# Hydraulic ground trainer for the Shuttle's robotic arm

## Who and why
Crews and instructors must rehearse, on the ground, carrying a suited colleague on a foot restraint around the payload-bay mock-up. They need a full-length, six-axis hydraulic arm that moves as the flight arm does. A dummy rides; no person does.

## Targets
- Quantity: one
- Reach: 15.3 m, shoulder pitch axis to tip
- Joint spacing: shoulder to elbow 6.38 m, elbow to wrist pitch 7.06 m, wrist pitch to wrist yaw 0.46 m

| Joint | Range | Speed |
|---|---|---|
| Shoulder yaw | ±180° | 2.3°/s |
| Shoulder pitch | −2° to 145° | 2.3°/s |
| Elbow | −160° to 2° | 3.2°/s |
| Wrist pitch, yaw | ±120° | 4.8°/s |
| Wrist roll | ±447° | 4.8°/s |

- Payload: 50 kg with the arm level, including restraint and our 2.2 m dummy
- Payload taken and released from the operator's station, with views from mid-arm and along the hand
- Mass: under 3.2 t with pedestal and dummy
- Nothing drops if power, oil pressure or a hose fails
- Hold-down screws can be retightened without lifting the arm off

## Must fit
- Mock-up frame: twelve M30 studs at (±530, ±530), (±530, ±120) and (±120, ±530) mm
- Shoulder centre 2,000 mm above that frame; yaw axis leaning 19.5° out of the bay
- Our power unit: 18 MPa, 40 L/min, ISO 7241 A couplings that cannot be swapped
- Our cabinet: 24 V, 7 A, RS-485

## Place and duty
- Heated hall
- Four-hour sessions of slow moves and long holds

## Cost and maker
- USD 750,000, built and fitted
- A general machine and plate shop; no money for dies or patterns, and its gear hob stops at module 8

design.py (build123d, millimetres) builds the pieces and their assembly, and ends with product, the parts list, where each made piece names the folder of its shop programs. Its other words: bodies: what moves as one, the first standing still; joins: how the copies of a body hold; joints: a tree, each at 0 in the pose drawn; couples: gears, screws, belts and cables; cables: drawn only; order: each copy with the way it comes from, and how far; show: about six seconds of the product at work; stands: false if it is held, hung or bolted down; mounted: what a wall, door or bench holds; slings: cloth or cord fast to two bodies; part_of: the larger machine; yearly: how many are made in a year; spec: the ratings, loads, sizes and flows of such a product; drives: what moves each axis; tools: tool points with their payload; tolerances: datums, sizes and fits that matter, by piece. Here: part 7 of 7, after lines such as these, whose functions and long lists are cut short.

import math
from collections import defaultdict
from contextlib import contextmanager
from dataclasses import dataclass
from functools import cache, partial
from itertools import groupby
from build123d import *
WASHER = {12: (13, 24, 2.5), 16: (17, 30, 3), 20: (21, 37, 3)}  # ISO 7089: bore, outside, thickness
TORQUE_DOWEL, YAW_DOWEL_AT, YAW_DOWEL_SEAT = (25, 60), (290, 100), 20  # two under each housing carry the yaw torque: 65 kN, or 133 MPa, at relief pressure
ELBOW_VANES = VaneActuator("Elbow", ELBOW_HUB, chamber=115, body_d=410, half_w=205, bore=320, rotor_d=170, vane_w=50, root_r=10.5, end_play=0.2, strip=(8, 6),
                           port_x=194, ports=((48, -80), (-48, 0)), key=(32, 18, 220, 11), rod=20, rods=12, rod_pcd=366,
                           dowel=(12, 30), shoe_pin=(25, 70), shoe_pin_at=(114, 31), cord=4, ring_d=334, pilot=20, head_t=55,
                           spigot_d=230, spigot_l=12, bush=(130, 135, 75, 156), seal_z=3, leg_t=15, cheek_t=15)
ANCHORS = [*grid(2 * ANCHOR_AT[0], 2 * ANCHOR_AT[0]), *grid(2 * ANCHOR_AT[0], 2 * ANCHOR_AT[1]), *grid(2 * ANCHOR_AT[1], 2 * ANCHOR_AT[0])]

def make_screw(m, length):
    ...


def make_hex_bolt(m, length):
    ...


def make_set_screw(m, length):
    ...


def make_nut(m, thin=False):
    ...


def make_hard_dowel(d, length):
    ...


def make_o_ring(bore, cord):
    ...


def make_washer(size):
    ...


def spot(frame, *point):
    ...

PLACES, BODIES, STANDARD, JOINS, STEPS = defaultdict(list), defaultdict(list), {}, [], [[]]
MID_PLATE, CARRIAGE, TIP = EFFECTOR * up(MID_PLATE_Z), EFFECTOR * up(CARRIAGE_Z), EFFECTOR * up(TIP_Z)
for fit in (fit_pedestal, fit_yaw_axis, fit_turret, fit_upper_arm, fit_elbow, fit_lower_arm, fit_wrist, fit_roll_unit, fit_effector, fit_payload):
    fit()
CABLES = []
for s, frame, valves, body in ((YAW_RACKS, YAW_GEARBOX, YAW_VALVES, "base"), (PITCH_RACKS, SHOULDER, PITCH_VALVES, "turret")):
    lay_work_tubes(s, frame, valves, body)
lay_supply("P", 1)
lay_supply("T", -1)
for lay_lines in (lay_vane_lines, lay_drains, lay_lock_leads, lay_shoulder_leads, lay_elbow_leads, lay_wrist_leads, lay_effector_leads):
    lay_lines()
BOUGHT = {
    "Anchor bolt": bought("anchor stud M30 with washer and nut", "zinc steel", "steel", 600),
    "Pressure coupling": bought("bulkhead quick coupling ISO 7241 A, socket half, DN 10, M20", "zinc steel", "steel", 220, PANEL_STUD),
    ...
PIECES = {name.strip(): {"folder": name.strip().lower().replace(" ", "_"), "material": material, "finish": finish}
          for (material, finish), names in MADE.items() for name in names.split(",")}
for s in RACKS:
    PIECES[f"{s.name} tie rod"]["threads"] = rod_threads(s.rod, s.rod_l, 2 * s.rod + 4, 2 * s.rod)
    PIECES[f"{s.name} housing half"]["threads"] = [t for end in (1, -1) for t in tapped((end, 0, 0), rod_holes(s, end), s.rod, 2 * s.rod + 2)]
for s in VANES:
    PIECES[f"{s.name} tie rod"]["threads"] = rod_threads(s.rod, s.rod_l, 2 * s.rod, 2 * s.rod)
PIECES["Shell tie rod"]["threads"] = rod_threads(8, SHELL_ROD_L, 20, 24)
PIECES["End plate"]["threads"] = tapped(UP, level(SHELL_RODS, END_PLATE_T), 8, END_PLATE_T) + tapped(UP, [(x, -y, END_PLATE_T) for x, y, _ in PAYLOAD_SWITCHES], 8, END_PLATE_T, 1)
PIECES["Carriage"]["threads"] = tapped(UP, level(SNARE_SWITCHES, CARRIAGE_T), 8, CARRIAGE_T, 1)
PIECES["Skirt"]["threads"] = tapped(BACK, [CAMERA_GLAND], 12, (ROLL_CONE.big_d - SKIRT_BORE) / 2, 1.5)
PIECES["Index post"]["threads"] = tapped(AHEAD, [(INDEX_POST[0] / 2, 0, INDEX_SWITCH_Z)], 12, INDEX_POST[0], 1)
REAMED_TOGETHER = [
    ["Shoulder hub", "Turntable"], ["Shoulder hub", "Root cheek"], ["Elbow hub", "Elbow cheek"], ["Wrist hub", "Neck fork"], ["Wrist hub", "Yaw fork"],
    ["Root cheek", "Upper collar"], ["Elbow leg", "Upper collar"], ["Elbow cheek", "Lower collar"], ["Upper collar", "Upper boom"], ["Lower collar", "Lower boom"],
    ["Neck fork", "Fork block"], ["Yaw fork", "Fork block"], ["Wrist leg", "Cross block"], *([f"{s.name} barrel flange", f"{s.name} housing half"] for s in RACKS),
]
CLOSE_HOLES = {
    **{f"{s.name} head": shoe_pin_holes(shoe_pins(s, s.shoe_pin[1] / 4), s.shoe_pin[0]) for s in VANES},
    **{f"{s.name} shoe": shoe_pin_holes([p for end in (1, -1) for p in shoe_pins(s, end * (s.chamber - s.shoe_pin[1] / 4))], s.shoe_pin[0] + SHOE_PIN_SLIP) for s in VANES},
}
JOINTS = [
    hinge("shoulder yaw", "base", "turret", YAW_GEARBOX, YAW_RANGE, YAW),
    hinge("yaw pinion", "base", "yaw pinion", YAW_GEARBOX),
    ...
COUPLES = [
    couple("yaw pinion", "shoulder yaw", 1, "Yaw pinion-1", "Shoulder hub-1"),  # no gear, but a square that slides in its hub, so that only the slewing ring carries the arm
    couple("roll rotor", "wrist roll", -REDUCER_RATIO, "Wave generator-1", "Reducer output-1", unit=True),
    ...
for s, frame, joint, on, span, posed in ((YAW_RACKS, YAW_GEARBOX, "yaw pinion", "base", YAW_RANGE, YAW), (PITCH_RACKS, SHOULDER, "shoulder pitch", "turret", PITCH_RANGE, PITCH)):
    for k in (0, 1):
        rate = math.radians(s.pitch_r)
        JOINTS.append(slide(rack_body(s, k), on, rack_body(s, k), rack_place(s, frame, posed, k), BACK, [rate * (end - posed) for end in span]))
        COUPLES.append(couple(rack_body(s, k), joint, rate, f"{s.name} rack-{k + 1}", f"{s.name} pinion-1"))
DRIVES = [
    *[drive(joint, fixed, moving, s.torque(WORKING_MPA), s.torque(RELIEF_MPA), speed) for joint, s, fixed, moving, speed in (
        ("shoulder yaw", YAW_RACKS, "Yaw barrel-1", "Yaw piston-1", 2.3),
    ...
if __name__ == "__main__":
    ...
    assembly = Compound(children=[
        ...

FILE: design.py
        *[place * make_hard_dowel(*TORQUE_DOWEL) for place in PLACES["Hard dowel 25x60"]],  # Hard dowel 25x60
        *[place * make_hard_dowel(*ELBOW_VANES.shoe_pin) for place in PLACES["Hard dowel 25x70"]],  # Hard dowel 25x70
        *[place * make_hex_bolt(20, 90) for place in PLACES["Hexagon bolt M20x90"]],  # Hexagon bolt M20x90
        *[place * make_nut(8, thin=True) for place in PLACES["Lock nut M8x1"]],  # Lock nut M8x1
        *[place * make_nut(12, thin=True) for place in PLACES["Lock nut M12x1"]],  # Lock nut M12x1
        *[place * make_nut(8) for place in PLACES["Nut M8"]],  # Nut M8
        *[place * make_nut(12) for place in PLACES["Nut M12"]],  # Nut M12
        *[place * make_nut(16) for place in PLACES["Nut M16"]],  # Nut M16
        *[place * make_nut(20) for place in PLACES["Nut M20"]],  # Nut M20
        *[place * make_o_ring(116, 4) for place in PLACES["O-ring 116x4"]],  # O-ring 116x4
        *[place * make_o_ring(158, 4) for place in PLACES["O-ring 158x4"]],  # O-ring 158x4
        *[place * make_o_ring(166, 3) for place in PLACES["O-ring 166x3"]],  # O-ring 166x3
        *[place * make_o_ring(330, 4) for place in PLACES["O-ring 330x4"]],  # O-ring 330x4
        *[place * make_screw(3, 10) for place in PLACES["Screw M3x10"]],  # Screw M3x10
        *[place * make_screw(3, 12) for place in PLACES["Screw M3x12"]],  # Screw M3x12
        *[place * make_screw(4, 20) for place in PLACES["Screw M4x20"]],  # Screw M4x20
        *[place * make_screw(4, 25) for place in PLACES["Screw M4x25"]],  # Screw M4x25
        *[place * make_screw(4, 30) for place in PLACES["Screw M4x30"]],  # Screw M4x30
        *[place * make_screw(5, 12) for place in PLACES["Screw M5x12"]],  # Screw M5x12
        *[place * make_screw(5, 16) for place in PLACES["Screw M5x16"]],  # Screw M5x16
        *[place * make_screw(5, 25) for place in PLACES["Screw M5x25"]],  # Screw M5x25
        *[place * make_screw(5, 30) for place in PLACES["Screw M5x30"]],  # Screw M5x30
        *[place * make_screw(5, 35) for place in PLACES["Screw M5x35"]],  # Screw M5x35
        *[place * make_screw(6, 16) for place in PLACES["Screw M6x16"]],  # Screw M6x16
        *[place * make_screw(6, 20) for place in PLACES["Screw M6x20"]],  # Screw M6x20
        *[place * make_screw(6, 30) for place in PLACES["Screw M6x30"]],  # Screw M6x30
        *[place * make_screw(6, 40) for place in PLACES["Screw M6x40"]],  # Screw M6x40
        *[place * make_screw(6, 55) for place in PLACES["Screw M6x55"]],  # Screw M6x55
        *[place * make_screw(6, 70) for place in PLACES["Screw M6x70"]],  # Screw M6x70
        *[place * make_screw(6, 85) for place in PLACES["Screw M6x85"]],  # Screw M6x85
        *[place * make_screw(6, 110) for place in PLACES["Screw M6x110"]],  # Screw M6x110
        *[place * make_screw(6, 140) for place in PLACES["Screw M6x140"]],  # Screw M6x140
        *[place * make_screw(8, 16) for place in PLACES["Screw M8x16"]],  # Screw M8x16
        *[place * make_screw(8, 20) for place in PLACES["Screw M8x20"]],  # Screw M8x20
        *[place * make_screw(8, 25) for place in PLACES["Screw M8x25"]],  # Screw M8x25
        *[place * make_screw(8, 60) for place in PLACES["Screw M8x60"]],  # Screw M8x60
        *[place * make_screw(8, 75) for place in PLACES["Screw M8x75"]],  # Screw M8x75
        *[place * make_screw(8, 90) for place in PLACES["Screw M8x90"]],  # Screw M8x90
        *[place * make_screw(8, 120) for place in PLACES["Screw M8x120"]],  # Screw M8x120
        *[place * make_screw(8, 160) for place in PLACES["Screw M8x160"]],  # Screw M8x160
        *[place * make_screw(10, 20) for place in PLACES["Screw M10x20"]],  # Screw M10x20
        *[place * make_screw(10, 30) for place in PLACES["Screw M10x30"]],  # Screw M10x30
        *[place * make_screw(10, 40) for place in PLACES["Screw M10x40"]],  # Screw M10x40
        *[place * make_screw(10, 45) for place in PLACES["Screw M10x45"]],  # Screw M10x45
        *[place * make_screw(10, 60) for place in PLACES["Screw M10x60"]],  # Screw M10x60
        *[place * make_screw(12, 30) for place in PLACES["Screw M12x30"]],  # Screw M12x30
        *[place * make_screw(12, 35) for place in PLACES["Screw M12x35"]],  # Screw M12x35
        *[place * make_screw(12, 65) for place in PLACES["Screw M12x65"]],  # Screw M12x65
        *[place * make_screw(16, 30) for place in PLACES["Screw M16x30"]],  # Screw M16x30
        *[place * make_screw(16, 35) for place in PLACES["Screw M16x35"]],  # Screw M16x35
        *[place * make_screw(16, 40) for place in PLACES["Screw M16x40"]],  # Screw M16x40
        *[place * make_screw(16, 45) for place in PLACES["Screw M16x45"]],  # Screw M16x45
        *[place * make_screw(16, 70) for place in PLACES["Screw M16x70"]],  # Screw M16x70
        *[place * make_screw(16, 90) for place in PLACES["Screw M16x90"]],  # Screw M16x90
        *[place * make_screw(16, 140) for place in PLACES["Screw M16x140"]],  # Screw M16x140
        *[place * make_screw(16, 300) for place in PLACES["Screw M16x300"]],  # Screw M16x300
        *[place * make_screw(20, 45) for place in PLACES["Screw M20x45"]],  # Screw M20x45
        *[place * make_screw(20, 55) for place in PLACES["Screw M20x55"]],  # Screw M20x55
        *[place * make_screw(20, 60) for place in PLACES["Screw M20x60"]],  # Screw M20x60
        *[place * make_screw(20, 65) for place in PLACES["Screw M20x65"]],  # Screw M20x65
        *[place * make_screw(20, 300) for place in PLACES["Screw M20x300"]],  # Screw M20x300
        *[place * make_set_screw(4, 5) for place in PLACES["Set screw M4x5"]],  # Set screw M4x5
        *[place * make_set_screw(4, 10) for place in PLACES["Set screw M4x10"]],  # Set screw M4x10
        *[place * make_set_screw(8, 25) for place in PLACES["Set screw M8x25"]],  # Set screw M8x25
        *[place * make_washer(WASHER[12]) for place in PLACES["Washer M12"]],  # Washer M12
        *[place * make_washer(WASHER[16]) for place in PLACES["Washer M16"]],  # Washer M16
        *[place * make_washer(WASHER[20]) for place in PLACES["Washer M20"]],  # Washer M20
    ])

product = {
    "name": "Hydraulic training arm of the Shuttle manipulator",
    "yearly": 1,
    "pieces": {**PIECES, **BOUGHT, **STANDARD},
    "bodies": dict(BODIES),
    "joins": JOINS,
    "joints": JOINTS,
    "couples": COUPLES,
    "slings": [[f"Snare rope-{k}", f"lid swivel {k}", f"ring swivel {k}"] for k in (1, 2, 3)],
    "drives": DRIVES,
    "tolerances": {**CLOSE_HOLES, "together": REAMED_TOGETHER},
    "tools": [{"on": "End plate-1", "at": spot(TIP, 0, 0, 0), "payload_kg": 50}],  # fixture, foot restraint and dummy
    # Rails, all from the cabinet and the power unit through the panel on the foot plate. Their stop buttons dump the oil and cut the 24 V,
    # which shuts the lock valves and sets the brakes.
    #   Oil, 18 MPa, 40 L/min: pressure and return hoses from manifold to manifold, through the rotary union at the yaw axis; each servo valve feeds
    #   its actuator by two or four steel tubes (the roll motor by hoses). Should one break, the valve in the actuator's port shuts, at 1.6 (wrist: 3) times the axis's full speed.
    #   A check valve under each valve stack keeps a load from running back into a dead supply. The two couplings cannot be swapped, and should the
    #   return's not be home, the relief on the yaw manifold spills at 3.5 MPa through the open nipple, whose hose goes back to the tank.
    #   24 V, 7 A, with the RS-485 bus: the control cable (1.5 mm2, JST VH) from board to board: shoulder, elbow, wrist, and with 3 A through the
    #   slip ring the end effector. Each board has a fuse of 3 A, and a shunt by which it reads its current. The cabinet terminates the bus at one
    #   end and the end effector's board, by its jumper, at the other; bus and encoder line each have a UART, bias and a fail-safe receiver.
    #   5 V, 0.3 A: made on each board, for its controller, encoders and resolvers.
    # Each servo valve's cable also feeds its lock valve (24 V, 0.35 A), from a driver of its own that is off until the board holds that axis, and
    # through the manifold's pressure switch: the lock shuts on the board's word, on a lost encoder or a reset, and under 14 MPa.
    # Shoulder board: bridges 1 and 2, yaw and pitch servo valves (200 ohm, 14 mA through a series resistor); inputs, yaw read head, index switch, two resolvers.
    # Elbow board: bridge 1, elbow servo valve; inputs, elbow read head and the camera head (24 V, 0.8 A), which drives its own pan and tilt motors.
    # Wrist board: three bridges, the wrist's servo valves; the fourth, the roll brake (0.8 A); inputs, two read heads and the slip ring's encoder.
    # End effector board: two bridges, carriage and snare motors (1.5 A, limited at 2 A, one at a time); the other two, their brakes (0.3 A); inputs, two
    # snare and two payload switches, whose plugs also take the motors' encoders. A motor's one cable is drawn to one of its three plugs
    # The wrist camera (24 V, 0.2 A) hangs on one of that board's spare lock drivers. Its video passes the slip ring, and ends at a switch in the elbow
    # camera's base, from which one cable goes down beside the control cable.
    "cables": CABLES,
    "order": STEPS[0],
    "show": [
        {"move": {"shoulder yaw": -3, "shoulder pitch": -35, "elbow": 32, "wrist pitch": -43, "camera tilt": -50}, "seconds": 2},
        {"move": {"shoulder yaw": -50, "shoulder pitch": -60, "elbow": 85, "wrist pitch": 20, "wrist yaw": 35, "wrist roll": 90, "camera pan": 20}, "seconds": 2.5},
        {"move": {name: 0 for name in ("shoulder yaw", "shoulder pitch", "elbow", "wrist pitch", "wrist yaw", "wrist roll", "camera pan", "camera tilt")}, "seconds": 2},
    ],
    "spec": {"grams": 2800000, "volts": 24, "watts": 168},
    "stands": False,
    "part_of": "mockup of the orbiter's payload bay",
    "mounted": ["Foot plate-1", *(f"Anchor bolt-{k + 1}" for k in range(len(ANCHORS)))],
}
